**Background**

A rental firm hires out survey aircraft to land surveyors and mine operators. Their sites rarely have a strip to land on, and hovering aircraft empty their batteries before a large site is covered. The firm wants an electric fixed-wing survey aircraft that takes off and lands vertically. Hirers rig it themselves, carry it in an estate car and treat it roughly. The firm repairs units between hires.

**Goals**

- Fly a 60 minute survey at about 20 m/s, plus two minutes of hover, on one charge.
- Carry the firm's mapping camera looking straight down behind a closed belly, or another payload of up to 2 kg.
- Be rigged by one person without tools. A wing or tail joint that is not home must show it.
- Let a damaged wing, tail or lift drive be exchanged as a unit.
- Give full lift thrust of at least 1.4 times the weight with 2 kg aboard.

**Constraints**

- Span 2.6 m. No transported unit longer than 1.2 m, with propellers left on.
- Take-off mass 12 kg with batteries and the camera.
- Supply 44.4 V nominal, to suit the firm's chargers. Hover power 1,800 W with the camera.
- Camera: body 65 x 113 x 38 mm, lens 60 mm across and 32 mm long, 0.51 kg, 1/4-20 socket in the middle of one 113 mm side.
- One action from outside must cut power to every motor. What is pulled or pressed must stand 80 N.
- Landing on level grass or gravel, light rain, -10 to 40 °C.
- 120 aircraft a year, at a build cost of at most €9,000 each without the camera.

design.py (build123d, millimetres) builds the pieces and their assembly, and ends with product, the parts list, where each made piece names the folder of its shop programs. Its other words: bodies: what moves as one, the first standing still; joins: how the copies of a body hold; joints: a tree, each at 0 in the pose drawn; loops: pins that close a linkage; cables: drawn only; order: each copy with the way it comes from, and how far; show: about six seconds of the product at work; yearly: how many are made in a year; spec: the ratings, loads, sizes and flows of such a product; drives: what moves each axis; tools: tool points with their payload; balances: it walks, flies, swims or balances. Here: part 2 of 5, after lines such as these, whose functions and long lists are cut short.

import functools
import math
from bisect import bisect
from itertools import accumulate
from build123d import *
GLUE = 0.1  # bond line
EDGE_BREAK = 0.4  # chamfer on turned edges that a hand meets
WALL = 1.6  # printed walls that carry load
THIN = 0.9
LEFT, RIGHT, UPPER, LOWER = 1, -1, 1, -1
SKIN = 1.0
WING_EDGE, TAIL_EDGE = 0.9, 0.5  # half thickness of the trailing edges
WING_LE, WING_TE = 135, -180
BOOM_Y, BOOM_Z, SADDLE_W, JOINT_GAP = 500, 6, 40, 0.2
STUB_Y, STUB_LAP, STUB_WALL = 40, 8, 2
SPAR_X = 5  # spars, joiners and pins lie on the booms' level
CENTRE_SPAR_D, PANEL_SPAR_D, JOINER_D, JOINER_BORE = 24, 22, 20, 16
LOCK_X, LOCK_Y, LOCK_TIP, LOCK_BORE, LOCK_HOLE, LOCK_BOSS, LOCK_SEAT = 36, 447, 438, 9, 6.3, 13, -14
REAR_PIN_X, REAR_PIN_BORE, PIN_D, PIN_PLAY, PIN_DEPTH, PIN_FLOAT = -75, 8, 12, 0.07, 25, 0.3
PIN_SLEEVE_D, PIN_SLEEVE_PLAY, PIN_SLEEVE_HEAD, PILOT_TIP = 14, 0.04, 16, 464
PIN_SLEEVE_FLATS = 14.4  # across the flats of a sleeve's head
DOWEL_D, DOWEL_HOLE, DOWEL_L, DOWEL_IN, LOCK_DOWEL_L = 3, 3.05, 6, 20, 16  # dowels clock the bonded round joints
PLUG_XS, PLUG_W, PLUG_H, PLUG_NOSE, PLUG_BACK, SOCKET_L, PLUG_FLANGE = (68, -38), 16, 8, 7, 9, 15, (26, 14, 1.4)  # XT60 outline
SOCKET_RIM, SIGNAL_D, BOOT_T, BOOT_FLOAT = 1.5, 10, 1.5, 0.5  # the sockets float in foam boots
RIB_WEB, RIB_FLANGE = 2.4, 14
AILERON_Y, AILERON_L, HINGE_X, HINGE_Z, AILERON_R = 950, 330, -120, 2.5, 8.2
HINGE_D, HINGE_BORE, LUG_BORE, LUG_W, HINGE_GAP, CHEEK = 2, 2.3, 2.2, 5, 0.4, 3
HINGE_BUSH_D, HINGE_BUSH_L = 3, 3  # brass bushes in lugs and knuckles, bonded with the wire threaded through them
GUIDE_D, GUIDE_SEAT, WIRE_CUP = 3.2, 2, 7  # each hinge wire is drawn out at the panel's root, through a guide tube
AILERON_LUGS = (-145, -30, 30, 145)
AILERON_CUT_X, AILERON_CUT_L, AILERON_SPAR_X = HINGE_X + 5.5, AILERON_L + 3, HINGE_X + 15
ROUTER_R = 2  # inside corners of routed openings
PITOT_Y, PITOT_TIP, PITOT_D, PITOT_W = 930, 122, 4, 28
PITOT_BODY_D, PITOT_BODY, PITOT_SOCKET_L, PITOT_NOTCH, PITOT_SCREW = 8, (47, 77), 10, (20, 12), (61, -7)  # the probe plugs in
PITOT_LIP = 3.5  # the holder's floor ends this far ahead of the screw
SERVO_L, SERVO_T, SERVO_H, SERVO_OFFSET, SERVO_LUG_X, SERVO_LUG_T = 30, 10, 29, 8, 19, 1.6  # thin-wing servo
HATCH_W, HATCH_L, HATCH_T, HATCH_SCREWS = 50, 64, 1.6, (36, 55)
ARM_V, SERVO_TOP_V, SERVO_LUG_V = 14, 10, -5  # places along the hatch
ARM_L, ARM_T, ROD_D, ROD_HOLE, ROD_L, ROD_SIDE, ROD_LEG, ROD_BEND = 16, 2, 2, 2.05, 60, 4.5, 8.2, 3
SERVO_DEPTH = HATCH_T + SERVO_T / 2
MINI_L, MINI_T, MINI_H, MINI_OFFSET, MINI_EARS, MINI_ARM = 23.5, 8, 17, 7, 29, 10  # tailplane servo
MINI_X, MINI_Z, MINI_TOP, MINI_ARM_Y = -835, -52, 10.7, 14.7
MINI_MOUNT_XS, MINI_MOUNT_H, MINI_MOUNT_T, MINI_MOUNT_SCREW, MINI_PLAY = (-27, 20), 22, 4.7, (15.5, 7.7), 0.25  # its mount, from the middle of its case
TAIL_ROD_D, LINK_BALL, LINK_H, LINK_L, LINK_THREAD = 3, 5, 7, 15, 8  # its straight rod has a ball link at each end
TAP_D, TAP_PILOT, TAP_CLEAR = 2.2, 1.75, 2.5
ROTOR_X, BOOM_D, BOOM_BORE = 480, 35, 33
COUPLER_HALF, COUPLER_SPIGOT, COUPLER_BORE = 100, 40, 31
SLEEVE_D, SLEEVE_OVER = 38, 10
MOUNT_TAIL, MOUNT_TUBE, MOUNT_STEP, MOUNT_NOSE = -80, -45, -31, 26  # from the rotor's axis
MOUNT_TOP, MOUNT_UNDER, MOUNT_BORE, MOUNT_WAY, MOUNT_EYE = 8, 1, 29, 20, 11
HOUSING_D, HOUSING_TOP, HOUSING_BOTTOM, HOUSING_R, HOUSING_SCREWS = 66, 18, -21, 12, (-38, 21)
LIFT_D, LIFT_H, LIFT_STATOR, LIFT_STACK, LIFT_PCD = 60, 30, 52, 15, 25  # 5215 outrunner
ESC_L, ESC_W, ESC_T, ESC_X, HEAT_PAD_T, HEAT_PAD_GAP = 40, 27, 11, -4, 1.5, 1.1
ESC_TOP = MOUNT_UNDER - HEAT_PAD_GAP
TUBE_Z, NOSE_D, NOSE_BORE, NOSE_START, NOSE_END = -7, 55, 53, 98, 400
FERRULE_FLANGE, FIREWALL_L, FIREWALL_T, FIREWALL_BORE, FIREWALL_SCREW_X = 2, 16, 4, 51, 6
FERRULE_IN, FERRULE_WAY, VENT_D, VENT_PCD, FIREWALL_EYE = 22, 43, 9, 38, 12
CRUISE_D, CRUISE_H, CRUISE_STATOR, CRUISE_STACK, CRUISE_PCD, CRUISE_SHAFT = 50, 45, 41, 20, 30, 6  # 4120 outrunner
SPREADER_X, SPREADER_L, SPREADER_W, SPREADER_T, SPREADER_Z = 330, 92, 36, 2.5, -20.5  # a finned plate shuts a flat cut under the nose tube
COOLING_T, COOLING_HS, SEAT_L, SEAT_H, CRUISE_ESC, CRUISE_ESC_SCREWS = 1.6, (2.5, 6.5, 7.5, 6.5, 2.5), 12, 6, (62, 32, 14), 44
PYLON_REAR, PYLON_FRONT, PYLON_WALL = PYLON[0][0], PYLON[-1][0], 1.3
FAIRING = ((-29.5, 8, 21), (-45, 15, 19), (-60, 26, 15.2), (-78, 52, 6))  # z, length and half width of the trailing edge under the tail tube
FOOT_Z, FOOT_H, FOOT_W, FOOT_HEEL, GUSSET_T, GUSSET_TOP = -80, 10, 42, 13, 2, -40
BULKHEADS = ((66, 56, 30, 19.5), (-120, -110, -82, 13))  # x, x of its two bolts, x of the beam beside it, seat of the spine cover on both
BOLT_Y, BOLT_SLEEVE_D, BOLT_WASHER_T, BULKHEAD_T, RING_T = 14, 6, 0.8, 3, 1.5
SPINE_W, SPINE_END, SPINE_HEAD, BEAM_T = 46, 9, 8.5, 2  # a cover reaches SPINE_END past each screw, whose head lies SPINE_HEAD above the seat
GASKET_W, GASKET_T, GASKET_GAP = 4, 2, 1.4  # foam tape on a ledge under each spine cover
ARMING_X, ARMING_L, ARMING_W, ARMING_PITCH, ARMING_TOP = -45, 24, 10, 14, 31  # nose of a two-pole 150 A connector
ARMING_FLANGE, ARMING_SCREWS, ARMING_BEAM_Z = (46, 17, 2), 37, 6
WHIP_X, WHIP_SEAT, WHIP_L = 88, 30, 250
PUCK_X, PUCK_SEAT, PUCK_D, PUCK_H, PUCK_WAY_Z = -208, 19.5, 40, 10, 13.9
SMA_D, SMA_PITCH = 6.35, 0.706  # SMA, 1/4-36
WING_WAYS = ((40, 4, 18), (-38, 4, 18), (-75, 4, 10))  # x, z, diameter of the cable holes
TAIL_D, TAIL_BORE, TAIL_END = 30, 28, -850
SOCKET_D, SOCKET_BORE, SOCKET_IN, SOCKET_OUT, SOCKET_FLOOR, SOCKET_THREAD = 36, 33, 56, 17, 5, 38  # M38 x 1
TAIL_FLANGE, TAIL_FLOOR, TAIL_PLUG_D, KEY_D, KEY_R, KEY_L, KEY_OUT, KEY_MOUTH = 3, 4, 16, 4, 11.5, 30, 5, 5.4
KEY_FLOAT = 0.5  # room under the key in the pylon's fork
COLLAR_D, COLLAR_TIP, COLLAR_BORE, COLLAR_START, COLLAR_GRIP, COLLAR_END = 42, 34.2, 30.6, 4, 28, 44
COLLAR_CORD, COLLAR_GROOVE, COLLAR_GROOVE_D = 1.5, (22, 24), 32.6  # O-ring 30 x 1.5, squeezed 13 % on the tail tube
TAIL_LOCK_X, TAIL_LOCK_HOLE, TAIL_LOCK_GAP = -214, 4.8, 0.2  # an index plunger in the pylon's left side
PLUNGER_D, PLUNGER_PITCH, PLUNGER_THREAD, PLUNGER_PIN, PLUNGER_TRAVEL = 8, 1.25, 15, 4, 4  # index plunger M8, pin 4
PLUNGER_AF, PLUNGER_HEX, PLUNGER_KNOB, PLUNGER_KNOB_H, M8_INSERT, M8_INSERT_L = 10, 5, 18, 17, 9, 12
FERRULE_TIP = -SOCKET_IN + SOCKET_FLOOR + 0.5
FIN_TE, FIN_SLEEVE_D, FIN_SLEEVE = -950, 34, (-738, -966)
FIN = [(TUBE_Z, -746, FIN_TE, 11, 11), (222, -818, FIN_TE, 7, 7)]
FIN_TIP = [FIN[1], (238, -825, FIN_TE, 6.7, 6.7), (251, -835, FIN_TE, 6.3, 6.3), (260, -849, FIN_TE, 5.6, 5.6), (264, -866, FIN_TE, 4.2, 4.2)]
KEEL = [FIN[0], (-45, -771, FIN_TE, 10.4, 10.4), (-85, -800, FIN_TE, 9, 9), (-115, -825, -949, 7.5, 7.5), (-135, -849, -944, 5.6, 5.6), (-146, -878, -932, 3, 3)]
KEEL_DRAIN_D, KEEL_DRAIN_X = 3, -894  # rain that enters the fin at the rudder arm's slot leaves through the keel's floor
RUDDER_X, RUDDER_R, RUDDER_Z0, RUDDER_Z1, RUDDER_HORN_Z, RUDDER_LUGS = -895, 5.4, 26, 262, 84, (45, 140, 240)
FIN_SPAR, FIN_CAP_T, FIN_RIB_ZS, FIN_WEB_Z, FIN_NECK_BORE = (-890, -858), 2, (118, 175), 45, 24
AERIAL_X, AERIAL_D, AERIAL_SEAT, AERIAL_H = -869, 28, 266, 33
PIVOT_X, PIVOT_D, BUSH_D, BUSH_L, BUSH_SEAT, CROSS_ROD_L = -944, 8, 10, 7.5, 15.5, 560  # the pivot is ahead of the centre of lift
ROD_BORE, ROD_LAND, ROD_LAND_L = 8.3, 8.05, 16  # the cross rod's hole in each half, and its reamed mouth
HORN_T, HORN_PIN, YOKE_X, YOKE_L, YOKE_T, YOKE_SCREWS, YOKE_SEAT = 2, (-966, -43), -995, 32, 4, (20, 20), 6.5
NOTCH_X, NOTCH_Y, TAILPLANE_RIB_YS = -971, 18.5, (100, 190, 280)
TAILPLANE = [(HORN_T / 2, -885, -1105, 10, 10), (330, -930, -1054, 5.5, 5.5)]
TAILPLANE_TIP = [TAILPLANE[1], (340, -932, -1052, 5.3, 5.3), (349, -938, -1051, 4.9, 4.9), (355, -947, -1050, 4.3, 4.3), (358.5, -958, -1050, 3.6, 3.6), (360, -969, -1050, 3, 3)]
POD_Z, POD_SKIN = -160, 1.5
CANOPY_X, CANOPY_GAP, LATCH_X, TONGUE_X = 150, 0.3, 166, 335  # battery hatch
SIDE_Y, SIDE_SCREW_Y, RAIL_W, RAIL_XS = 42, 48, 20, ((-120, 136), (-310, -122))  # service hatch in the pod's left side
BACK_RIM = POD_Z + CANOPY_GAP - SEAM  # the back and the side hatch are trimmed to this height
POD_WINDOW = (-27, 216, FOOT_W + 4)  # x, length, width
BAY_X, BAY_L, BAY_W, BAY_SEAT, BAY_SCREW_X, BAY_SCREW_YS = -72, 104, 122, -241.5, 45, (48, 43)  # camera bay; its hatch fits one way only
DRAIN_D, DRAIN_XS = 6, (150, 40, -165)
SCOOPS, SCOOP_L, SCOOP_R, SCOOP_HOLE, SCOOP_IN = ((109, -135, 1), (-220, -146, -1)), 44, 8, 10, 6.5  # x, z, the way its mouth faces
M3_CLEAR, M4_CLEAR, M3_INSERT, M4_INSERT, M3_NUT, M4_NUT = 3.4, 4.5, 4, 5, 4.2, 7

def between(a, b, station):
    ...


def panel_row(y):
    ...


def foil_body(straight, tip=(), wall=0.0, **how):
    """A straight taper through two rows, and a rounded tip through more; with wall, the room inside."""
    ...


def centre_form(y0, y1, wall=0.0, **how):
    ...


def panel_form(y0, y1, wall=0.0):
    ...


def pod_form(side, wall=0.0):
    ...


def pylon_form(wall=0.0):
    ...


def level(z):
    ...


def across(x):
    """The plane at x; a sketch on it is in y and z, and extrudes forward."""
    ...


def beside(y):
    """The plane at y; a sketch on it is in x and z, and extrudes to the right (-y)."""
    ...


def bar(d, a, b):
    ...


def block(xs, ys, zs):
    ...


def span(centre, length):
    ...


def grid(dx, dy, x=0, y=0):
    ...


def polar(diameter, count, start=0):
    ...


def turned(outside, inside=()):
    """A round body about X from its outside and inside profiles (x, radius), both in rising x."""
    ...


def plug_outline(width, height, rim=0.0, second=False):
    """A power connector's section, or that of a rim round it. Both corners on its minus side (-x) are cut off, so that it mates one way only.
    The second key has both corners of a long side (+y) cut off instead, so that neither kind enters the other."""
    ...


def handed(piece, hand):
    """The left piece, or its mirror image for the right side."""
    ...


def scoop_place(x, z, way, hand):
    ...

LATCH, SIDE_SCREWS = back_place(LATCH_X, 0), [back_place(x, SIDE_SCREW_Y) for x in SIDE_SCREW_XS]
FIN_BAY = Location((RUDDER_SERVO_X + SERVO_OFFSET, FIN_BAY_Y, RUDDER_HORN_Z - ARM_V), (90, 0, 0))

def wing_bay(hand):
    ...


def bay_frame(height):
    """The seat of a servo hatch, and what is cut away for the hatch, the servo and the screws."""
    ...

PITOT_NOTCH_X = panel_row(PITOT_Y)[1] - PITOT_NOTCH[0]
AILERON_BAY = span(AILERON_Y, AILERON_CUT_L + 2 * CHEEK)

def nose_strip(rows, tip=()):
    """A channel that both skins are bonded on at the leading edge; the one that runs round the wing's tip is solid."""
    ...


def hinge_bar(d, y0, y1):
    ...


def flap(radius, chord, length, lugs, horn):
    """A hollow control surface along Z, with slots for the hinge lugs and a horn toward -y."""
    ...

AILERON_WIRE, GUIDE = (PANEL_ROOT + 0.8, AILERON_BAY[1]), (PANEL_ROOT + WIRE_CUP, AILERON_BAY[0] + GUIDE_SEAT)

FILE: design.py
@functools.cache
def make_left_aileron_spar():
    """Closes the skins round the aileron and carries its hinge lugs."""
    y0, y1 = AILERON_BAY
    with BuildPart() as piece:
        add(panel_form(y0, y1, SKIN + GLUE))
        add(block((AILERON_SPAR_X, 200), (y0 - 1, y1 + 1), (-50, 50)), mode=Mode.SUBTRACT)
        add(block((-200, AILERON_CUT_X + 1.5), span(AILERON_Y, AILERON_CUT_L), (-50, 50)), mode=Mode.SUBTRACT)
        add(block((-200, AILERON_SPAR_X - RIB_WEB), span(AILERON_Y, AILERON_CUT_L), span(HINGE_Z, 13.4)), mode=Mode.SUBTRACT)
        for y in AILERON_LUGS:
            with BuildSketch(beside(AILERON_Y + y)):
                with Locations((HINGE_X, HINGE_Z)):
                    Circle(3.4)
                    Polygon((0, 3.4), (0, -3.4), (14, -5), (14, 5), align=None)
            extrude(amount=LUG_W / 2, both=True)
            add(hinge_bar(HINGE_BUSH_D + 2 * GLUE, *span(AILERON_Y + y, LUG_W)), mode=Mode.SUBTRACT)
        add(hinge_bar(GUIDE_D + 2 * GLUE, y0, GUIDE[1]), mode=Mode.SUBTRACT)
        add(hinge_bar(LUG_BORE, y0, y1 + 1), mode=Mode.SUBTRACT)
    return piece.part


def make_right_aileron_spar():
    return handed(make_left_aileron_spar(), RIGHT)


@functools.cache
def make_left_servo_frame():
    seat, opening = bay_frame(8)
    with BuildPart() as piece:
        add(wing_bay(LEFT) * seat)
        add(panel_form(AILERON_Y - 70, AILERON_Y + 70, SKIN + GLUE), mode=Mode.INTERSECT)
        add(wing_bay(LEFT) * opening, mode=Mode.SUBTRACT)
    return piece.part


def make_right_servo_frame():
    return handed(make_left_servo_frame(), RIGHT)


def make_servo_hatch():
    """Carries its servo on two bosses; the arm works through the slot."""
    lugs = [(k * SERVO_LUG_X, SERVO_LUG_V) for k in (-1, 1)]
    with BuildPart() as piece:
        with BuildSketch():
            RectangleRounded(HATCH_W, HATCH_L, 4)
            with Locations((0, ARM_V)):
                RectangleRounded(34, ARM_T + 5, 2, mode=Mode.SUBTRACT)
            with Locations(*grid(*HATCH_SCREWS)):
                Circle(TAP_CLEAR / 2, mode=Mode.SUBTRACT)
        extrude(amount=HATCH_T)
        with BuildSketch():
            with Locations(*lugs):
                Circle(3.2)
        extrude(amount=SERVO_DEPTH - SERVO_LUG_T / 2)
        with Locations(*lugs):
            Cylinder(TAP_PILOT / 2, 20, mode=Mode.SUBTRACT)
    return piece.part


def make_pitot_holder():
    """Fills the notch in both skins and carries the socket; the probe is drawn out forward once its screw is undone."""
    (back, _), (x, seat), rear, bore = PITOT_BODY, PITOT_SCREW, PITOT_BODY[0] - PITOT_SOCKET_L, PITOT_BODY_D + 0.3
    with BuildPart() as collar:
        with BuildSketch():
            with Locations((PITOT_NOTCH_X + 20, PITOT_Y)):
                RectangleRounded(40 - 4 * GLUE, PITOT_NOTCH[1] - 4 * GLUE, ROUTER_R)
        extrude(amount=30, both=True)
        add(panel_form(*span(PITOT_Y, PITOT_W)), mode=Mode.INTERSECT)
    with BuildPart() as piece:
        add(panel_form(*span(PITOT_Y, PITOT_NOTCH[1] + 6), SKIN + GLUE))
        add(block((rear, 200), span(PITOT_Y, PITOT_W), (-50, 50)), mode=Mode.INTERSECT)
        add(nose_strip([panel_row(y) for y in span(PITOT_Y, PITOT_W - 2 * GLUE)]))
        add(collar.part)
        add(bar(8, (x, PITOT_Y, seat), (x, PITOT_Y, 0)))
        add(bar(bore, (back, PITOT_Y, 0), (PITOT_TIP, PITOT_Y, 0)), mode=Mode.SUBTRACT)
        add(block((x + PITOT_LIP, PITOT_TIP), span(PITOT_Y, bore), (seat, 0)), mode=Mode.SUBTRACT)  # the bore's mouth is open below, where the wing's nose is thinner than it
        add(bar(PITOT_BODY_D - 1 + GLUE, (rear, PITOT_Y, 0), (back, PITOT_Y, 0)), mode=Mode.SUBTRACT)
        add(bar(M3_CLEAR, (x, PITOT_Y, seat), (x, PITOT_Y, 0)), mode=Mode.SUBTRACT)
    return piece.part


def make_pushrod():
    """Along X; its two ends are bent toward +z."""
    with BuildPart() as piece:
        with BuildLine() as path:
            FilletPolyline((0, 0, ROD_LEG), (0, 0, 0), (ROD_L, 0, 0), (ROD_L, 0, ROD_LEG), radius=ROD_BEND)
        with BuildSketch(level(ROD_LEG)):
            Circle(ROD_D / 2)
        sweep(path=path.line)
    return piece.part


TAIL_BALLS = Vector(MINI_X, MINI_ARM_Y + (ARM_T + LINK_H) / 2, MINI_Z + MINI_ARM), Vector(HORN_PIN[0], (HORN_T + LINK_H) / 2, HORN_PIN[1])
TAIL_ROD_L = round((TAIL_BALLS[1] - TAIL_BALLS[0]).length - 2 * (LINK_L - LINK_THREAD + 1))


def make_tail_pushrod():
    """Straight, with M3 on both ends."""
    with BuildPart() as piece:
        Cylinder(TAIL_ROD_D / 2, TAIL_ROD_L)
    return piece.part


def wire(length):
    with BuildPart() as piece:
        Cylinder(HINGE_D / 2, length)
    return piece.part


def make_aileron_wire():
    return wire(AILERON_WIRE[1] - AILERON_WIRE[0])


RUDDER_WIRE = RUDDER_Z0 - 7, RUDDER_Z1 + 3  # its top stands out for pliers


def make_rudder_wire():
    return wire(RUDDER_WIRE[1] - RUDDER_WIRE[0])


# ---------------------------------------------------------------- booms

SPIGOT_R, COUPLER_END = BOOM_BORE / 2 - 0.05, COUPLER_HALF + COUPLER_SPIGOT
COUPLER_TIP = [(COUPLER_HALF, BOOM_D / 2), (COUPLER_HALF, SPIGOT_R), (COUPLER_END - 0.4, SPIGOT_R), (COUPLER_END, SPIGOT_R - 0.4)]
COUPLER_HOLES, COUPLER_DOWEL = ((SPAR_X, JOINER_D), (LOCK_X, PIN_SLEEVE_D), (REAR_PIN_X, PIN_SLEEVE_D)), COUPLER_HALF + DOWEL_IN
COUPLER_WINDOW = PLUG_W + 2 * GLUE, PLUG_H + 2 * GLUE, 2.5


def make_boom_coupler():
    """Joins a boom's two tubes, each clocked by a dowel, and hangs them on the wing's joiner and two sleeves."""
    with BuildPart() as piece:
        add(turned([(-x, r) for x, r in COUPLER_TIP[::-1]] + COUPLER_TIP, [(-COUPLER_END, COUPLER_BORE / 2), (COUPLER_END, COUPLER_BORE / 2)]))
        with BuildSketch():
            for x, d in COUPLER_HOLES:
                with Locations((x, 0)):
                    Circle(d / 2)
        extrude(amount=BOOM_D, both=True, mode=Mode.SUBTRACT)
        with BuildSketch():
            with Locations(*[(x, 0) for x in PLUG_XS]):
                RectangleRounded(*COUPLER_WINDOW)
        extrude(amount=BOOM_D, mode=Mode.SUBTRACT)
        for k in (-1, 1):
            add(bar(DOWEL_HOLE, (k * COUPLER_DOWEL, -BOOM_D, 0), (k * COUPLER_DOWEL, BOOM_D, 0)), mode=Mode.SUBTRACT)
    return piece.part


def make_saddle():
    """The black band between centre section and outer panel: the wing's section round the boom."""
    half = SADDLE_W / 2
    with BuildPart() as pockets:
        for k in (-1, 1):
            add(centre_form(*sorted((k * 9, k * (half + 1))), WALL))
        add(bar(SLEEVE_D - 0.6, (-300, 0, BOOM_Z), (300, 0, BOOM_Z)), mode=Mode.SUBTRACT)
        for x in PLUG_XS:
            add(block(span(x, PLUG_FLANGE[0] + 2 * WALL), (-30, 30), span(BOOM_Z, PLUG_FLANGE[1] + 2 * WALL)), mode=Mode.SUBTRACT)
        for x in (LOCK_X, REAR_PIN_X):
            add(block(span(x, PIN_SLEEVE_FLATS + 3 * WALL), (-30, 30), span(BOOM_Z, PIN_SLEEVE_HEAD - 4)), mode=Mode.SUBTRACT)
    with BuildPart() as piece:
        add(centre_form(-half, half))
        with Locations((0, 0, BOOM_Z)):
            add(turned([(WING_TE - SLEEVE_OVER, BOOM_D / 2 + 0.9), (WING_TE, SLEEVE_D / 2), (WING_LE, SLEEVE_D / 2), (WING_LE + SLEEVE_OVER, BOOM_D / 2 + 0.9)]))
        add(pockets.part, mode=Mode.SUBTRACT)
        add(bar(BOOM_D + 2 * GLUE, (-300, 0, BOOM_Z), (300, 0, BOOM_Z)), mode=Mode.SUBTRACT)
        for x in (LOCK_X, REAR_PIN_X):
            add(bar(PIN_SLEEVE_HEAD + 0.6, *((x, y, BOOM_Z) for y in span(0, BOOM_D + 4 * GLUE))), mode=Mode.SUBTRACT)
        with BuildSketch(beside(0)):
            with Locations((LOCK_X, BOOM_Z), (REAR_PIN_X, BOOM_Z)):  # flats clock the sleeves' heads
                Circle(PIN_SLEEVE_HEAD / 2 + 0.3)
                with GridLocations(2 * (PIN_SLEEVE_FLATS + 1.5 * GLUE), 1, 2, 1):
                    Rectangle(PIN_SLEEVE_FLATS, PIN_SLEEVE_HEAD, mode=Mode.SUBTRACT)
            with Locations((SPAR_X, BOOM_Z)):
                Circle(JOINER_D / 2 + 0.3)
            with Locations(*[(x, BOOM_Z) for x in PLUG_XS]):
                RectangleRounded(*COUPLER_WINDOW)
        extrude(amount=SADDLE_W, both=True, mode=Mode.SUBTRACT)
        for k in (-1, 1):
            with BuildSketch(beside(k * half)):  # seats of the plugs' flanges
                with Locations(*[(x, BOOM_Z) for x in PLUG_XS]):
                    RectangleRounded(PLUG_FLANGE[0] + 2 * GLUE, PLUG_FLANGE[1] + 2 * GLUE, 2)
            extrude(amount=k * (PLUG_FLANGE[2] + GLUE), mode=Mode.SUBTRACT)
            add(bar(DOWEL_D + 2 * GLUE, (k * COUPLER_DOWEL, 0, -30), (k * COUPLER_DOWEL, 0, BOOM_Z)), mode=Mode.SUBTRACT)
    return piece.part


MOUNT_OUTSIDE = [(MOUNT_TAIL, SPIGOT_R - 0.5), (MOUNT_TAIL + 0.5, SPIGOT_R), (MOUNT_TUBE, SPIGOT_R), (MOUNT_TUBE, BOOM_D / 2), (MOUNT_NOSE - 2, BOOM_D / 2),
                 (MOUNT_NOSE, BOOM_D / 2 - 2)]
MOUNT_POINT, MOUNT_DOWEL = MOUNT_STEP + MOUNT_WAY / 2 * math.tan(math.radians(20)), MOUNT_TUBE - DOWEL_IN
MOUNT_INSIDE = [(MOUNT_TAIL, MOUNT_BORE / 2), (MOUNT_TUBE - 2, MOUNT_BORE / 2), (MOUNT_TUBE - 2, MOUNT_WAY / 2), (MOUNT_STEP, MOUNT_WAY / 2), (MOUNT_POINT, 0), (MOUNT_NOSE, 0)]


def make_motor_mount():
    """A spigot for the boom and a flat tongue: the motor stands on it, and the controller is cooled by its underside."""
    with BuildPart() as piece:
        add(turned(MOUNT_OUTSIDE, MOUNT_INSIDE))
        add(block((MOUNT_STEP, 50), (-30, 30), (MOUNT_TOP, 30)), mode=Mode.SUBTRACT)
        add(block((MOUNT_STEP, 50), (-30, 30), (-30, MOUNT_UNDER)), mode=Mode.SUBTRACT)
        with Locations(Plane((0, 0, MOUNT_UNDER), z_dir=(0, 0, -1))):
            Hole(MOUNT_EYE / 2)
            with PolarLocations(LIFT_PCD / 2, 4, 45):
                CounterSinkHole(M3_CLEAR / 2, 3.45, counter_sink_angle=90)
        add(bar(DOWEL_HOLE, (MOUNT_DOWEL, 0, -20), (MOUNT_DOWEL, 0, 0)), mode=Mode.SUBTRACT)
        add(bar(3, (HOUSING_SCREWS[0], 0, -20), (HOUSING_SCREWS[0], 0, 0)), mode=Mode.SUBTRACT)  # M3
        add(bar(3, (HOUSING_SCREWS[1], 0, -20), (HOUSING_SCREWS[1], 0, 20)), mode=Mode.SUBTRACT)  # M3
    return piece.part


HOUSING_SEATS = (-BOOM_D / 2 - 1.8, MOUNT_UNDER - 3)


def make_motor_housing():
    """The rounded cup under each lift motor, open to the rotor's wash. Its four posts press the controller's heat pad against the mount."""
    with BuildPart() as cup:
        with BuildSketch(level(HOUSING_BOTTOM)):
            Circle(HOUSING_D / 2)
        extrude(amount=HOUSING_TOP - HOUSING_BOTTOM)
        fillet(cup.edges().sort_by(Axis.Z)[0], HOUSING_R)
    with BuildPart() as posts:
        with BuildSketch(level(ESC_TOP - ESC_T + 4)):
            with Locations(*grid(ESC_L - 2, ESC_W - 2, ESC_X)):
                Circle(3.2)
        extrude(amount=-20)
        add(Pos(0, 0, 0.5) * cup.part, mode=Mode.INTERSECT)
        with BuildSketch(level(ESC_TOP - ESC_T)):
            with Locations((ESC_X, 0)):
                RectangleRounded(ESC_L + 0.6, ESC_W + 0.6, 2)
        extrude(amount=ESC_T, mode=Mode.SUBTRACT)
    with BuildPart() as room:
        with BuildSketch(level(HOUSING_BOTTOM + 1.2)):
            Circle(HOUSING_D / 2 - 1.2)
        extrude(amount=60)
        fillet(room.edges().sort_by(Axis.Z)[0], HOUSING_R - 1.2)
    with BuildPart() as piece:
        add(cup.part)
        with BuildSketch(across(MOUNT_TUBE)):
            Circle(BOOM_D / 2 + 2)
            with Locations((0, 5)):
                Rectangle(BOOM_D + 4, 10)
            with Locations((0, 20)):
                Rectangle(50, 20, mode=Mode.SUBTRACT)
        extrude(amount=30)
        add(room.part, mode=Mode.SUBTRACT)
        add(bar(9, (HOUSING_SCREWS[1], 0, HOUSING_BOTTOM + 0.6), (HOUSING_SCREWS[1], 0, MOUNT_UNDER)))
        with BuildSketch(across(MOUNT_TUBE)):
            Circle(BOOM_D / 2 + 0.05)
            with Locations((0, 15)):
                Rectangle(BOOM_D + 0.1, 30)
        extrude(amount=22, mode=Mode.SUBTRACT)
        add(posts.part)
        for x, seat in zip(HOUSING_SCREWS, HOUSING_SEATS):
            add(bar(6.4, (x, 0, -30), (x, 0, seat)), mode=Mode.SUBTRACT)
            add(bar(M3_CLEAR, (x, 0, -30), (x, 0, MOUNT_UNDER)), mode=Mode.SUBTRACT)
        with BuildSketch(level(HOUSING_BOTTOM)):
            with Locations((-3, 0)):
                with GridLocations(1, 8, 1, 3):
                    SlotOverall(26, 3)  # cooling air and rain leave here
        extrude(amount=3, mode=Mode.SUBTRACT)
    return piece.part


# ---------------------------------------------------------------- pylon and nose

SPINE_SCREWS = [(x, seat) for wall_x, _, beam_x, seat in BULKHEADS for x in (wall_x, beam_x)]
ARMING_SEAT, ARMING_SCREW_XS = ARMING_TOP - ARMING_FLANGE[2], span(ARMING_X, ARMING_SCREWS)
TAIL_LOCK_FACE = SOCKET_D / 2 + TAIL_LOCK_GAP + PLUNGER_THREAD


def spine_prism(k, play=0.0, bottom=8):
    """The outline of the front or the rear spine cover."""
    x, _, beam_x, _ = BULKHEADS[k]
    with BuildPart() as prism:
        with BuildSketch(level(bottom)):
            with Locations(((x + beam_x) / 2, 0)):
                RectangleRounded(abs(x - beam_x) + 2 * (SPINE_END + play), SPINE_W + 2 * play, 12 + play)
        extrude(amount=40)
    return prism.part


def spine_frame(k, outer, inner, top, bottom):
    """A frame round a spine cover's edge, between two outlines and two depths under its inner face."""
    with BuildPart() as frame:
        add(spine_prism(k, outer))
        add(spine_prism(k, inner), mode=Mode.SUBTRACT)
        add(Pos(0, 0, -top) * pylon_form(WALL), mode=Mode.INTERSECT)
        add(Pos(0, 0, -bottom) * pylon_form(WALL), mode=Mode.SUBTRACT)
    return frame.part


def fairing(wall=0.0):
    wires, x = [], PYLON_REAR - GLUE + wall
    for z, length, half in FAIRING:
        ends = [Vector(x, k * (half - wall), z - wall) for k in (1, -1)]
        nose = Edge.make_spline([ends[0], Vector(PYLON_REAR - length + 1.5 * wall, 0, z - wall), ends[1]], [Vector(-1, -0.1, 0), Vector(1, -0.1, 0)])
        wires.append(Wire([nose, Edge.make_line(ends[1], ends[0])]))
    return Solid.make_loft(wires)


def make_pylon_fairing():
    """Closes the pylon to a trailing edge between the tail tube and the pod."""
    with BuildPart() as piece:
        add(fairing())
        add(fairing(WALL), mode=Mode.SUBTRACT)
        add(Pos(0, 0, 0.3) * pod_form(UPPER), mode=Mode.SUBTRACT)
    return piece.part

def make_pylon():
    """The centre body: it holds the main spar and both tubes, and the pod hangs from its two bulkheads. Two beams under its roof carry the arming socket."""
    with BuildPart() as room:
        add(pylon_form(PYLON_WALL))
        add(bar(NOSE_D + 4, (NOSE_START - 3, 0, TUBE_Z), (PYLON_FRONT + 5, 0, TUBE_Z)), mode=Mode.SUBTRACT)
        add(bar(SOCKET_D + 4, (PYLON_REAR - 5, 0, TUBE_Z), (PYLON_REAR + SOCKET_IN, 0, TUBE_Z)), mode=Mode.SUBTRACT)
        add(bar(CENTRE_SPAR_D + 5, (SPAR_X, -60, BOOM_Z), (SPAR_X, 60, BOOM_Z)), mode=Mode.SUBTRACT)
        for x, _, beam_x, seat in BULKHEADS:
            add(block(span(x, BULKHEAD_T), (-60, 60), (-120, 60)), mode=Mode.SUBTRACT)
            add(block(span(beam_x, BEAM_T), (-60, 60), (seat - 9, 60)), mode=Mode.SUBTRACT)
        for x in ARMING_SCREW_XS:
            add(block(span(x, BEAM_T), (-60, 60), (ARMING_BEAM_Z, 60)), mode=Mode.SUBTRACT)
        for x in (NOSE_START - RING_T, PYLON_REAR + SOCKET_IN - RING_T):  # ring frames carry the inner ends of both tubes' sleeves
            add(block(span(x, RING_T), (-60, 60), (-120, 60)), mode=Mode.SUBTRACT)
    with BuildPart() as stubs:
        add(centre_form(-STUB_Y, STUB_Y))
        add(centre_form(-STUB_Y - STUB_LAP, STUB_Y + STUB_LAP, SKIN + GLUE))
        add(centre_form(-STUB_Y - STUB_LAP - 1, STUB_Y + STUB_LAP + 1, SKIN + GLUE + STUB_WALL), mode=Mode.SUBTRACT)
    with BuildPart() as piece:
        add(pylon_form())
        add(stubs.part)
        add(bar(CENTRE_SPAR_D + 5, (SPAR_X, -STUB_Y - STUB_LAP, BOOM_Z), (SPAR_X, STUB_Y + STUB_LAP, BOOM_Z)))
        add(room.part, mode=Mode.SUBTRACT)
        add(Pos(0, 0, 0.3) * pod_form(UPPER), mode=Mode.SUBTRACT)
        for k, (x, _, beam_x, seat) in enumerate(BULKHEADS):
            add(spine_frame(k, 0.25 + WALL, -GASKET_W - 1, -1, GASKET_GAP + WALL))
            add(spine_prism(k, 0.25) - Pos(0, 0, -GASKET_GAP) * pylon_form(WALL), mode=Mode.SUBTRACT)
            add(spine_prism(k, -GASKET_W, seat), mode=Mode.SUBTRACT)
        with BuildSketch(level(ARMING_SEAT)):
            with Locations((ARMING_X, 0)):
                RectangleRounded(ARMING_FLANGE[0] + 1, ARMING_FLANGE[1] + 1, 6)
        extrude(amount=-9)
        with BuildSketch(level(ARMING_SEAT)):
            with Locations((ARMING_X, 0)):
                add(plug_outline(ARMING_L, ARMING_W, SOCKET_RIM + 0.25))
        extrude(amount=-10, mode=Mode.SUBTRACT)
        for x, seat in SPINE_SCREWS:
            add(bar(9, (x, 0, seat - 9), (x, 0, seat)))
        for x, seat in [*SPINE_SCREWS, *((x, ARMING_SEAT) for x in ARMING_SCREW_XS)]:
            add(bar(M3_INSERT, (x, 0, seat - 7), (x, 0, seat)), mode=Mode.SUBTRACT)
        for x, bolt_x, _, _ in BULKHEADS:
            toe, heel = bolt_x + math.copysign(7, bolt_x - x), x - math.copysign(FOOT_HEEL, bolt_x - x)  # the heel stands over the pod's arch
            add(block(span(x, BULKHEAD_T), span(0, FOOT_W), (FOOT_Z, GUSSET_TOP)))
            add(block((heel, toe), span(0, FOOT_W), (FOOT_Z, FOOT_Z + FOOT_H)))
            for k in (-1, 0, 1):
                with BuildSketch(beside(k * (FOOT_W - GUSSET_T) / 2)):
                    Polygon((toe, FOOT_Z + FOOT_H), (x, GUSSET_TOP), (heel, FOOT_Z + FOOT_H), align=None)
                extrude(amount=GUSSET_T / 2, both=True)
            add(bar(24, (x - 2, 0, TUBE_Z - 7), (x + 2, 0, TUBE_Z - 7)), mode=Mode.SUBTRACT)
            with BuildSketch(level(FOOT_Z)):
                with Locations((bolt_x, BOLT_Y), (bolt_x, -BOLT_Y)):
                    Circle((BOLT_SLEEVE_D + GLUE) / 2)
            extrude(amount=FOOT_H, mode=Mode.SUBTRACT)
        add(bar(14, (WHIP_X, 0, WHIP_SEAT - 7), (WHIP_X, 0, WHIP_SEAT)))
        add(bar(SMA_D + GLUE, (WHIP_X, 0, WHIP_SEAT - 12), (WHIP_X, 0, WHIP_SEAT)), mode=Mode.SUBTRACT)
        add(bar(PUCK_D - 12, (PUCK_X, 0, 11.8), (PUCK_X, 0, PUCK_SEAT)))
        add(bar(9, (PUCK_X, 0, 12.6), (PUCK_X, 0, PUCK_SEAT)), mode=Mode.SUBTRACT)
        with BuildSketch(across(PUCK_X)):  # for the aerial's and the compass's lead
            with Locations((0, PUCK_WAY_Z)):
                SlotOverall(8, 3)
        extrude(amount=PYLON_REAR + SOCKET_IN + 5 - PUCK_X, mode=Mode.SUBTRACT)
        add(bar(NOSE_D + 2 * GLUE, (NOSE_START, 0, TUBE_Z), (PYLON_FRONT + 5, 0, TUBE_Z)), mode=Mode.SUBTRACT)
        add(bar(NOSE_D - 8, (NOSE_START - 4, 0, TUBE_Z), (NOSE_START, 0, TUBE_Z)), mode=Mode.SUBTRACT)
        floor = PYLON_REAR + SOCKET_IN
        add(block((floor - 4, floor + KEY_OUT + 1), (-6, 6), (TUBE_Z - SOCKET_D / 2 - 3, TUBE_Z - TAIL_PLUG_D / 2 - 0.4)))  # the tail key's end clocks the socket in this fork
        with BuildSketch(across(floor)):  # its slot points at the socket's axis, so that the bore alone centres the socket
            with Locations((0, TUBE_Z - TAIL_PLUG_D / 2)):
                SlotCenterToCenter(2 * (KEY_R + KEY_FLOAT) - TAIL_PLUG_D, KEY_D + GLUE, rotation=90)
        extrude(amount=10, mode=Mode.SUBTRACT)
        add(bar(2 * PLUNGER_D, (TAIL_LOCK_X, 0, TUBE_Z), (TAIL_LOCK_X, TAIL_LOCK_FACE, TUBE_Z)))
        add(bar(M8_INSERT, (TAIL_LOCK_X, 0, TUBE_Z), (TAIL_LOCK_X, TAIL_LOCK_FACE, TUBE_Z)), mode=Mode.SUBTRACT)
        add(bar(SOCKET_D + 2 * GLUE, (PYLON_REAR - 5, 0, TUBE_Z), (floor + GLUE, 0, TUBE_Z)), mode=Mode.SUBTRACT)
        with BuildSketch(beside(0)):
            with Locations((SPAR_X, BOOM_Z)):
                Circle(CENTRE_SPAR_D / 2 + GLUE)
            for x, z, d in WING_WAYS:
                with Locations((x, z)):
                    Circle(d / 2)
        extrude(amount=60, both=True, mode=Mode.SUBTRACT)
    return piece.part


def spine_cover(k):
    """Shuts the opening over a pair of pod bolts. A skirt inside the gasket and a rib at each screw carry the gasket's push."""
    x, _, beam_x, seat = BULKHEADS[k]
    skirt = -GASKET_W - 0.4
    with BuildPart() as ribs:
        add(spine_prism(k, skirt, seat))
        add(spine_prism(k, skirt - WALL), mode=Mode.SUBTRACT)
        for screw_x in (x, beam_x):
            add(block(span(screw_x, WALL), span(0, SPINE_W), (seat, 40)) & spine_prism(k, skirt - WALL / 2))
            add(bar(8.4, (screw_x, 0, seat), (screw_x, 0, 40)))
    with BuildPart() as piece:
        add(pylon_form())
        add(spine_prism(k), mode=Mode.INTERSECT)
        add(pylon_form(WALL) - ribs.part, mode=Mode.SUBTRACT)
        for screw_x in (x, beam_x):
            add(bar(6.2, (screw_x, 0, seat + SPINE_HEAD), (screw_x, 0, 40)), mode=Mode.SUBTRACT)
            add(bar(M3_CLEAR, (screw_x, 0, 0), (screw_x, 0, 40)), mode=Mode.SUBTRACT)
    return piece.part


def make_spine_cover():
    return spine_cover(0)


def make_rear_spine_cover():
    return spine_cover(1)


NOSE_FERRULE_END = FERRULE_FLANGE + FIREWALL_L - FIREWALL_T - 0.5
NOSE_FERRULE = [(-FERRULE_IN, NOSE_BORE / 2 - 0.55), (-FERRULE_IN + 0.5, NOSE_BORE / 2 - 0.05), (0, NOSE_BORE / 2 - 0.05), (0, NOSE_D / 2), (FERRULE_FLANGE, NOSE_D / 2),
                (FERRULE_FLANGE, FIREWALL_BORE / 2 - 0.04), (NOSE_FERRULE_END - 0.5, FIREWALL_BORE / 2 - 0.04), (NOSE_FERRULE_END, FIREWALL_BORE / 2 - 0.54)]
NOSE_FERRULE_INSIDE = [(-FERRULE_IN, NOSE_BORE / 2 - 2), (-2, NOSE_BORE / 2 - 2), (-2, FERRULE_WAY / 2), (NOSE_FERRULE_END, FERRULE_WAY / 2)]
FIREWALL = [(0, NOSE_D / 2), (FIREWALL_L - 1, NOSE_D / 2), (FIREWALL_L, NOSE_D / 2 - 1)]
FIREWALL_INSIDE = [(0, FIREWALL_BORE / 2 + 0.4), (0.4, FIREWALL_BORE / 2), (FIREWALL_L - FIREWALL_T, FIREWALL_BORE / 2), (FIREWALL_L - FIREWALL_T, FIREWALL_EYE / 2),
                   (FIREWALL_L, FIREWALL_EYE / 2)]
RADIALS, PHASE_VENTS = polar(2, 3, 90), polar(VENT_PCD, 4, 135)[:3]


def make_nose_ferrule():
    with BuildPart() as piece:
        add(turned(NOSE_FERRULE, NOSE_FERRULE_INSIDE))
        for y, z in RADIALS:
            add(bar(3, (FERRULE_FLANGE + FIREWALL_SCREW_X, 0, 0), (FERRULE_FLANGE + FIREWALL_SCREW_X, 40 * y, 40 * z)), mode=Mode.SUBTRACT)  # M3
    return piece.part


def make_firewall():
    with BuildPart() as piece:
        add(turned(FIREWALL, FIREWALL_INSIDE))
        with Locations(across(FIREWALL_L)):
            with PolarLocations(CRUISE_PCD / 2, 4):
                Hole(M3_CLEAR / 2, FIREWALL_T)
            with PolarLocations(VENT_PCD / 2, 4, 45):
                Hole(VENT_D / 2, FIREWALL_T)
        for y, z in RADIALS:
            add(bar(M3_CLEAR, (FIREWALL_SCREW_X, 0, 0), (FIREWALL_SCREW_X, 40 * y, 40 * z)), mode=Mode.SUBTRACT)
    return piece.part


COOLING_PITCH = (SPREADER_W - COOLING_T) / (len(COOLING_HS) - 1)
COOLING_YS, SEAT_XS = [COOLING_PITCH * (k - 2) for k in range(len(COOLING_HS))], span(0, SPREADER_L - SEAT_L)
SPREADER_SCREWS, CRUISE_ESC_HOLES = grid(SPREADER_L - SEAT_L, 3 * COOLING_PITCH), grid(CRUISE_ESC_SCREWS, 3 * COOLING_PITCH)


def make_heat_spreader():
    """The cruise controller is screwed to its flat face, on heat paste, and comes out with it. Its fins stand in the propeller's wash."""
    with BuildPart() as piece:
        with BuildSketch():
            Rectangle(SPREADER_L, SPREADER_W)
        extrude(amount=-SPREADER_T)
        for y, height in zip(COOLING_YS, COOLING_HS):
            add(block(span(0, SPREADER_L), span(y, COOLING_T), (-SPREADER_T, -SPREADER_T - height)))
        with Locations(*SPREADER_SCREWS, *CRUISE_ESC_HOLES):
            Hole(M3_CLEAR / 2)
    return piece.part


def make_spreader_seat():
    """A ring bonded into each end of the nose tube's opening, with two inserts."""
    with BuildPart() as piece:
        with BuildSketch(across(0)):
            Circle(NOSE_BORE / 2 - GLUE - WALL)
            with Locations((0, SPREADER_Z + SEAT_H - 20)):
                Rectangle(60, 40, mode=Mode.SUBTRACT)
        way = extrude(amount=SEAT_L, both=True, mode=Mode.PRIVATE)
        with BuildSketch(across(0)):
            Circle(NOSE_BORE / 2 - GLUE)
            with Locations((0, SPREADER_Z - 20)):
                Rectangle(60, 40, mode=Mode.SUBTRACT)
        extrude(amount=SEAT_L / 2, both=True)
        add(way, mode=Mode.SUBTRACT)
        for _, y in SPREADER_SCREWS[:2]:
            add(bar(M3_INSERT, (0, y, SPREADER_Z), (0, y, SPREADER_Z + SEAT_H)), mode=Mode.SUBTRACT)
    return piece.part


# ---------------------------------------------------------------- tail joint; x runs aft from the pylon's rear face

THREAD_R, THREAD_START = SOCKET_THREAD / 2, TAIL_FLANGE + 3
TAIL_SOCKET = [(-SOCKET_IN, SOCKET_D / 2 - 0.5), (-SOCKET_IN + 0.5, SOCKET_D / 2), (0, SOCKET_D / 2), (0, COLLAR_D / 2 - EDGE_BREAK), (EDGE_BREAK, COLLAR_D / 2),
               (TAIL_FLANGE - EDGE_BREAK, COLLAR_D / 2), (TAIL_FLANGE, COLLAR_D / 2 - EDGE_BREAK), (TAIL_FLANGE, SOCKET_D / 2),
               (THREAD_START, SOCKET_D / 2), (THREAD_START, THREAD_R), (SOCKET_OUT - 0.7, THREAD_R), (SOCKET_OUT, THREAD_R - 0.7)]
TAIL_SOCKET_INSIDE = [(-SOCKET_IN, TAIL_PLUG_D / 2), (-SOCKET_IN + SOCKET_FLOOR, TAIL_PLUG_D / 2), (-SOCKET_IN + SOCKET_FLOOR, SOCKET_BORE / 2),
                      (SOCKET_OUT - 0.4, SOCKET_BORE / 2), (SOCKET_OUT, SOCKET_BORE / 2 + 0.4)]
FERRULE_END, FERRULE_DOWEL = SOCKET_OUT + TAIL_FLANGE, FERRULE_TIP + TAIL_FLOOR + 2 * DOWEL_IN
TAIL_FERRULE = [(FERRULE_TIP, SOCKET_BORE / 2 - 1.04), (FERRULE_TIP + 1, SOCKET_BORE / 2 - 0.04), (SOCKET_OUT, SOCKET_BORE / 2 - 0.04), (SOCKET_OUT, SOCKET_D / 2),
                (FERRULE_END, SOCKET_D / 2)]
TAIL_FERRULE_INSIDE = [(FERRULE_TIP, TAIL_PLUG_D / 2), (FERRULE_TIP + TAIL_FLOOR, TAIL_PLUG_D / 2), (FERRULE_TIP + TAIL_FLOOR, TAIL_D / 2 + 0.06),
                       (FERRULE_END - 0.4, TAIL_D / 2 + 0.06), (FERRULE_END, TAIL_D / 2 + 0.46)]
TAIL_COLLAR = [(COLLAR_START, COLLAR_D / 2 - 0.5), (COLLAR_START + 0.5, COLLAR_D / 2), (COLLAR_GRIP, COLLAR_D / 2),
               (COLLAR_END - EDGE_BREAK, COLLAR_TIP / 2), (COLLAR_END, COLLAR_TIP / 2 - EDGE_BREAK)]
TAIL_COLLAR_INSIDE = [(COLLAR_START, THREAD_R), (SOCKET_OUT, THREAD_R), (SOCKET_OUT, THREAD_R + 0.2), (FERRULE_END, THREAD_R + 0.2), (FERRULE_END, COLLAR_BORE / 2),
                      (COLLAR_END - EDGE_BREAK, COLLAR_BORE / 2), (COLLAR_END, COLLAR_BORE / 2 + EDGE_BREAK)]
PLUNGER_X = PYLON_REAR - TAIL_LOCK_X


def make_tail_socket():
    with BuildPart() as piece:
        add(turned(TAIL_SOCKET, TAIL_SOCKET_INSIDE))
        with Locations(across(-SOCKET_IN + SOCKET_FLOOR)):
            with Locations((0, -KEY_R)):
                Hole(KEY_D / 2, SOCKET_FLOOR)  # for the key, which enters the ferrule before the collar reaches its thread
        add(bar(TAIL_LOCK_HOLE, (PLUNGER_X, 0, 0), (PLUNGER_X, -SOCKET_D, 0)), mode=Mode.SUBTRACT)
    return piece.part


def make_tail_ferrule():
    """The plunger's pin drops through its wall when the tail is home, and keeps the tail on and its plug mated whatever the collar does."""
    with BuildPart() as piece:
        add(turned(TAIL_FERRULE, TAIL_FERRULE_INSIDE))
        with Locations(Plane((FERRULE_TIP, 0, -KEY_R), z_dir=(-1, 0, 0))):
            CounterSinkHole(KEY_D / 2 + 0.03, KEY_MOUTH / 2, TAIL_FLOOR, 90)
        add(bar(DOWEL_HOLE, (FERRULE_DOWEL, 0, 0), (FERRULE_DOWEL, SOCKET_D, 0)), mode=Mode.SUBTRACT)
        add(bar(TAIL_LOCK_HOLE, (PLUNGER_X, 0, 0), (PLUNGER_X, -SOCKET_D, 0)), mode=Mode.SUBTRACT)
    return piece.part


def make_tail_collar():
    """A knurled union nut, turned by hand. Its O-ring drags on the tail tube, so that shaking does not turn it."""
    with BuildPart() as piece:
        add(turned(TAIL_COLLAR, TAIL_COLLAR_INSIDE))
        add(bar(COLLAR_GROOVE_D, *((x, 0, 0) for x in COLLAR_GROOVE)), mode=Mode.SUBTRACT)
    return piece.part


# ---------------------------------------------------------------- fin and tailplane

UPRIGHT = dict(edge=TAIL_EDGE, upright=True)
SLEEVE_WINDOW = (-885, -856)
COVE_R, FIN_DOWEL = RUDDER_R + 0.7, TAIL_END + 2 * DOWEL_IN


def tail_bar(d, x0, x1):
    return bar(d, (x0, 0, TUBE_Z), (x1, 0, TUBE_Z))


def make_fin():
    """The upper fin with its sleeve for the tail tube, the tailplane's pivot, the rudder's lugs and the aerial's seat."""
    front, rear = FIN_SLEEVE
    seat, opening = bay_frame(7)
    outside = foil_body(FIN, FIN_TIP, **UPRIGHT)
    with BuildPart() as spar:
        add(block(FIN_SPAR, (-20, 20), (TUBE_Z, FIN_RIB_ZS[1])))
        add(foil_body([between(*FIN, TUBE_Z - 1), FIN[1]], (), FIN_CAP_T, **UPRIGHT), mode=Mode.SUBTRACT)
        add(block(span(FIN_SPAR[1], THIN), (-20, 20), (FIN_WEB_Z, FIN_RIB_ZS[1])))
    with BuildPart() as room:
        add(foil_body(FIN, FIN_TIP, THIN, **UPRIGHT))
        add(spar.part, mode=Mode.SUBTRACT)
        add(tail_bar(FIN_SLEEVE_D - 0.4, front + 5, rear), mode=Mode.SUBTRACT)
        add(block((-1000, RUDDER_X + COVE_R + 1.5), (-20, 20), (RUDDER_Z0 - 3, 300)), mode=Mode.SUBTRACT)
        for z in FIN_RIB_ZS:  # ribs, open in the middle
            add(block((-1000, AERIAL_X - 8), (-20, 20), span(z, THIN)), mode=Mode.SUBTRACT)
            add(block((AERIAL_X + 14, 0), (-20, 20), span(z, THIN)), mode=Mode.SUBTRACT)
        add(FIN_BAY * seat, mode=Mode.SUBTRACT)
    with BuildPart() as piece:
        add(outside)
        with Locations((0, 0, TUBE_Z)):
            add(turned([(rear, 9), (rear + 4, 14), (rear + 10, FIN_SLEEVE_D / 2), (front - 14, FIN_SLEEVE_D / 2), (front, TAIL_D / 2 + 1.1)]))
        with Locations(Plane((AERIAL_X, 0, 0), x_dir=(0, 0, 1), z_dir=(0, 1, 0))):
            add(turned([(AERIAL_SEAT - 75, 4), (AERIAL_SEAT - 40, AERIAL_D / 2), (AERIAL_SEAT, AERIAL_D / 2)]))
        add(room.part, mode=Mode.SUBTRACT)
        with Locations(Plane((AERIAL_X, 0, 0), x_dir=(0, 0, 1), z_dir=(0, 1, 0))):
            add(turned([(AERIAL_SEAT - 73, 3), (AERIAL_SEAT - 40, AERIAL_D / 2 - 1.2), (AERIAL_SEAT - 7, AERIAL_D / 2 - 1.2)]), mode=Mode.SUBTRACT)
        add(bar(SMA_D + GLUE, (AERIAL_X, 0, AERIAL_SEAT - 10), (AERIAL_X, 0, AERIAL_SEAT)), mode=Mode.SUBTRACT)
        add(tail_bar(TAIL_D + 2 * GLUE, front + 1, TAIL_END), mode=Mode.SUBTRACT)
        add(bar(DOWEL_D + GLUE, (FIN_DOWEL, 0, TUBE_Z), (FIN_DOWEL, -30, TUBE_Z)), mode=Mode.SUBTRACT)
        add(tail_bar(FIN_NECK_BORE, TAIL_END, FIN_SPAR[0]), mode=Mode.SUBTRACT)
        add(tail_bar(TAIL_D + 1, FIN_SPAR[0], PIVOT_X + 10), mode=Mode.SUBTRACT)
        add(block(SLEEVE_WINDOW, (-5, 5), span(TUBE_Z, FIN_SLEEVE_D + 4)), mode=Mode.SUBTRACT)
        add(bar(6, (-925, 0, TUBE_Z), (-925, 0, TUBE_Z + FIN_SLEEVE_D / 2 + 2)) & block((-1000, 0), (-1.6, 1.6), (-50, 50)), mode=Mode.SUBTRACT)
        add(bar(BUSH_D + GLUE, (PIVOT_X, -20, TUBE_Z), (PIVOT_X, 20, TUBE_Z)), mode=Mode.SUBTRACT)
        for k in (-1, 1):
            add(bar(16, (PIVOT_X, k * BUSH_SEAT, TUBE_Z), (PIVOT_X, k * 25, TUBE_Z)), mode=Mode.SUBTRACT)
        with BuildSketch(level(RUDDER_Z0 - 1)):
            with Locations((RUDDER_X, 0)):
                Circle(COVE_R)
                with Locations((-47, 0)):
                    Rectangle(101, 24)
        extrude(amount=260, mode=Mode.SUBTRACT)
        for z in RUDDER_LUGS:
            with BuildSketch(level(z)):
                with Locations((RUDDER_X, 0)):
                    Circle(3)
                    Rectangle(COVE_R + 1, 6, align=(Align.MIN, Align.CENTER))
            extrude(amount=LUG_W / 2, both=True)
            add(bar(HINGE_BUSH_D + 2 * GLUE, *((RUDDER_X, 0, end) for end in span(z, LUG_W))), mode=Mode.SUBTRACT)
        add(bar(8, (RUDDER_X, 0, RUDDER_Z0 - 9), (RUDDER_X, 0, RUDDER_Z0 - 1)))
        add(bar(LUG_BORE, (RUDDER_X, 0, RUDDER_WIRE[0]), (RUDDER_X, 0, 300)), mode=Mode.SUBTRACT)
        add(FIN_BAY * opening, mode=Mode.SUBTRACT)
    return piece.part


MINI_MIDDLE, MINI_SEAT = MINI_X - MINI_OFFSET, MINI_TOP - 3
MINI_SCREWS, MINI_LEDGE = [(x, MINI_Z) for x in span(MINI_MIDDLE, MINI_EARS)], MINI_SEAT - MINI_MOUNT_T
MINI_MOUNT_SCREWS = [(MINI_MIDDLE + k * MINI_MOUNT_SCREW[0], MINI_Z + k * MINI_MOUNT_SCREW[1]) for k in (-1, 1)]


def mount_outline(play=0.0):
    """The tailplane servo's mount in x and z: a fork that is open downward."""
    aft, fore = MINI_MOUNT_XS
    with BuildSketch() as outline:
        with Locations((MINI_MIDDLE + (aft + fore) / 2, MINI_Z)):
            RectangleRounded(fore - aft + 2 * play, MINI_MOUNT_H + 2 * play, 3 + play)
        with Locations((MINI_MIDDLE, MINI_Z + MINI_T / 2 + MINI_PLAY - play)):
            Rectangle(MINI_L + 2 * (MINI_PLAY - play), MINI_MOUNT_H, align=(Align.CENTER, Align.MAX), mode=Mode.SUBTRACT)
    return outline.sketch


def make_tail_servo_mount():
    """Slides sideways over the servo's case, between its ears and its lead, and covers the lead's opening in the keel."""
    with BuildPart() as piece:
        with BuildSketch(beside(MINI_SEAT)):
            add(mount_outline())
            with Locations(*MINI_SCREWS):
                Circle(TAP_PILOT / 2, mode=Mode.SUBTRACT)
            with Locations(*MINI_MOUNT_SCREWS):
                Circle(TAP_CLEAR / 2, mode=Mode.SUBTRACT)
        extrude(amount=MINI_MOUNT_T)
    return piece.part


def make_keel():
    """The lower fin; the tailplane's servo lies across it, in an opening that runs on aft of the case to pass its lead."""
    aft, fore = (MINI_MIDDLE + x for x in MINI_MOUNT_XS)
    with BuildPart() as room:
        add(foil_body((), KEEL, THIN, **UPRIGHT))
        add(tail_bar(FIN_SLEEVE_D + 2 * GLUE + 2 * THIN, -700, -1000), mode=Mode.SUBTRACT)
        add(block((aft - WALL, fore + WALL), (MINI_LEDGE - WALL, 20), span(MINI_Z, MINI_MOUNT_H + 2 * WALL)), mode=Mode.SUBTRACT)
        for x, z in MINI_MOUNT_SCREWS:
            add(bar(5.5, (x, MINI_LEDGE - 5.5, z), (x, MINI_LEDGE, z)), mode=Mode.SUBTRACT)
    with BuildPart() as piece:
        add(foil_body((), KEEL, **UPRIGHT))
        add(room.part, mode=Mode.SUBTRACT)
        add(tail_bar(FIN_SLEEVE_D + 2 * GLUE, -700, -1000), mode=Mode.SUBTRACT)
        add(block(SLEEVE_WINDOW, (-5, 5), span(TUBE_Z, FIN_SLEEVE_D + 6)), mode=Mode.SUBTRACT)
        with BuildSketch(beside(MINI_LEDGE)):
            add(mount_outline(MINI_PLAY))
        extrude(amount=-10, mode=Mode.SUBTRACT)
        add(block((aft + 1.5, fore - 3), (0, 20), span(MINI_Z, MINI_T + 2 * MINI_PLAY)), mode=Mode.SUBTRACT)
        for x, z in MINI_MOUNT_SCREWS:
            add(bar(TAP_PILOT, (x, MINI_LEDGE - 6, z), (x, MINI_LEDGE, z)), mode=Mode.SUBTRACT)
        with BuildSketch(level(KEEL[-1][0])):
            with Locations((KEEL_DRAIN_X, 0)):
                Circle(KEEL_DRAIN_D / 2)
        extrude(amount=2 * THIN, both=True, mode=Mode.SUBTRACT)
    return piece.part


RUDDER_MID = (RUDDER_Z0 + RUDDER_Z1) / 2


def make_rudder():
    """Drawn upside down, so that its horn is on the left when fitted."""
    return flap(RUDDER_R, (RUDDER_X - FIN_TE, 0, TAIL_EDGE), RUDDER_Z1 - RUDDER_Z0, [RUDDER_MID - z for z in RUDDER_LUGS], RUDDER_MID - RUDDER_HORN_Z)


YOKE_HOLES = grid(*YOKE_SCREWS, YOKE_X)


def make_tailplane_half():
    """The left half; turned over, it is the right one. It is drawn about its chord plane. Air is blown through it from root to tip to clear the powder."""
    root, rod_end, tip = TAILPLANE[0][0], CROSS_ROD_L / 2, TAILPLANE_TIP[-1][0]
    with BuildPart() as ribs:
        for y in TAILPLANE_RIB_YS:
            add(block((-1200, PIVOT_X), span(y, THIN), (-20, 20)))
            _, le, te, half, _ = between(*TAILPLANE, y)
            with BuildSketch(beside(y)):
                with Locations(*[(le - t * (le - te), 0) for t in (0.39, 0.6)]):
                    SlotOverall(0.18 * (le - te), half)
            extrude(amount=THIN, both=True, mode=Mode.SUBTRACT)
    with BuildPart() as room:
        add(foil_body([between(*TAILPLANE, root + WALL), TAILPLANE[1]], TAILPLANE_TIP, THIN, edge=TAIL_EDGE))
        add(block((NOTCH_X - 1.2, 0), (0, NOTCH_Y + 1.2), (-20, 20)), mode=Mode.SUBTRACT)
        add(block(span(PIVOT_X, 12), (0, NOTCH_Y + ROD_LAND_L), (-20, 20)), mode=Mode.SUBTRACT)
        add(block(span(PIVOT_X, THIN), (0, rod_end), (-20, 20)), mode=Mode.SUBTRACT)  # shear web
        add(bar(ROD_BORE + 2 * THIN, (PIVOT_X, 0, 0), (PIVOT_X, rod_end + 2, 0)), mode=Mode.SUBTRACT)
        add(block((YOKE_X - YOKE_L / 2 - 2, NOTCH_X), (0, NOTCH_Y), (-20, 20)), mode=Mode.SUBTRACT)
        add(ribs.part, mode=Mode.SUBTRACT)
    with BuildPart() as piece:
        add(foil_body(TAILPLANE, TAILPLANE_TIP, edge=TAIL_EDGE))
        add(room.part, mode=Mode.SUBTRACT)
        add(block((NOTCH_X, 0), (0, NOTCH_Y), (-20, 20)), mode=Mode.SUBTRACT)
        add(bar(12, (PIVOT_X, BUSH_SEAT + 1.2, 0), (PIVOT_X, NOTCH_Y, 0)))
        add(bar(ROD_LAND, (PIVOT_X, 0, 0), (PIVOT_X, rod_end, 0)), mode=Mode.SUBTRACT)
        add(bar(ROD_BORE, (PIVOT_X, NOTCH_Y + ROD_LAND_L, 0), (PIVOT_X, rod_end + 0.2, 0)), mode=Mode.SUBTRACT)
        add(bar(PIVOT_D - 3, (PIVOT_X, rod_end, 0), (PIVOT_X, rod_end + 3, 0)), mode=Mode.SUBTRACT)  # powder leaves past the rod's stop
        add(block(span(YOKE_X, YOKE_L + 0.6), (0, NOTCH_Y + 1), (-YOKE_T / 2, YOKE_T / 2 + 0.3)), mode=Mode.SUBTRACT)
        for x, y in YOKE_HOLES[1::2]:
            add(bar(M3_CLEAR, (x, y, -20), (x, y, YOKE_T + 1)), mode=Mode.SUBTRACT)
            add(bar(6.2, (x, y, -20), (x, y, -YOKE_SEAT)), mode=Mode.SUBTRACT)
        for x, y, length, height in ((YOKE_X - YOKE_L - 8, root, 38, 8), (PIVOT_X + 28, NOTCH_Y, 34, 10), (PIVOT_X - 17, NOTCH_Y, 16, 12)):  # windows in the root
            with BuildSketch(beside(y)):
                with Locations((x, 0)):
                    SlotOverall(length, height)
            extrude(amount=-WALL - 0.5, mode=Mode.SUBTRACT)
        for x in (YOKE_X, YOKE_X + 9):  # holes in the tip, taped over before painting
            add(bar(4, (x, tip - 4, 0), (x, tip + 1, 0)), mode=Mode.SUBTRACT)
    return piece.part


def make_tail_horn():
    """The centre rib between the tailplane's halves, with the lever that pitches them; drawn in x and z."""
    (x, z), rear = HORN_PIN, YOKE_X - YOKE_L / 2 - 7
    with BuildPart() as piece:
        with BuildSketch():
            Polygon((NOTCH_X, TUBE_Z + 8), (rear, TUBE_Z + 7), (rear, TUBE_Z - 7), (YOKE_X, TUBE_Z - 9), (x - 5, z - 5), (x + 5, z - 5), (x + 5, z + 4), (NOTCH_X, z + 18), align=None)
            fillet(vertices(), 3)
            with Locations((YOKE_X, TUBE_Z)):
                Rectangle(YOKE_L + 2 * GLUE, YOKE_T + 2 * GLUE, mode=Mode.SUBTRACT)
            with Locations(HORN_PIN):
                Circle(ROD_HOLE / 2, mode=Mode.SUBTRACT)
        extrude(amount=HORN_T)
    return piece.part


def make_tail_yoke():
    """Bonded through the horn. Each tailplane half is screwed to it, and so is driven and kept on its rod."""
    with BuildPart() as piece:
        with BuildSketch():
            RectangleRounded(YOKE_L, YOKE_L, 3)
            with Locations(*grid(*YOKE_SCREWS)):
                Circle(1.5, mode=Mode.SUBTRACT)  # M3
        extrude(amount=YOKE_T)
    return piece.part


# ---------------------------------------------------------------- pod

@functools.cache
def pod_shell(side):
    with BuildPart() as shell:
        add(pod_form(side))
        add(pod_form(side, POD_SKIN), mode=Mode.SUBTRACT)
    return shell.part


def bay_prism(grow, top=-200):
    with BuildPart() as prism:
        with BuildSketch(level(-260)):
            with Locations((BAY_X, 0)):
                RectangleRounded(BAY_L + 2 * grow, BAY_W + 2 * grow, 10 + grow)
        extrude(amount=top + 260)
    return prism.part


def make_pod_belly():
    with BuildPart() as piece:
        add(pod_shell(LOWER))
        add(bay_prism(0), mode=Mode.SUBTRACT)
        for x in DRAIN_XS:
            add(bar(DRAIN_D, (x, 0, -260), (x, 0, -200)), mode=Mode.SUBTRACT)
    return piece.part


def make_pod_back():
    with BuildPart() as piece:
        add(pod_shell(UPPER))
        add(block((-500, CANOPY_X), (-100, SIDE_Y), (BACK_RIM, 0)), mode=Mode.INTERSECT)
        with BuildSketch(level(-100)):
            with Locations((POD_WINDOW[0], 0)):
                RectangleRounded(*POD_WINDOW[1:], ROUTER_R)
        extrude(amount=60, mode=Mode.SUBTRACT)
        for scoop in SCOOPS:
            add(scoop_place(*scoop, RIGHT).location * bar(SCOOP_HOLE, (0, 0, -5), (0, 0, 5)), mode=Mode.SUBTRACT)
    return piece.part


def make_side_hatch():
    """Opens the pod to the power board, autopilot, radio and receivers"""
    with BuildPart() as piece:
        add(pod_shell(UPPER))
        add(block((-500, CANOPY_X), (SIDE_Y + CANOPY_GAP, 100), (BACK_RIM, 0)), mode=Mode.INTERSECT)
        for scoop in SCOOPS:
            add(scoop_place(*scoop, LEFT).location * bar(SCOOP_HOLE, (0, 0, -5), (0, 0, 5)), mode=Mode.SUBTRACT)
        for place in SIDE_SCREWS:
            add(place * bar(M3_CLEAR, (0, 0, -5), (0, 0, 5)), mode=Mode.SUBTRACT)
    return piece.part
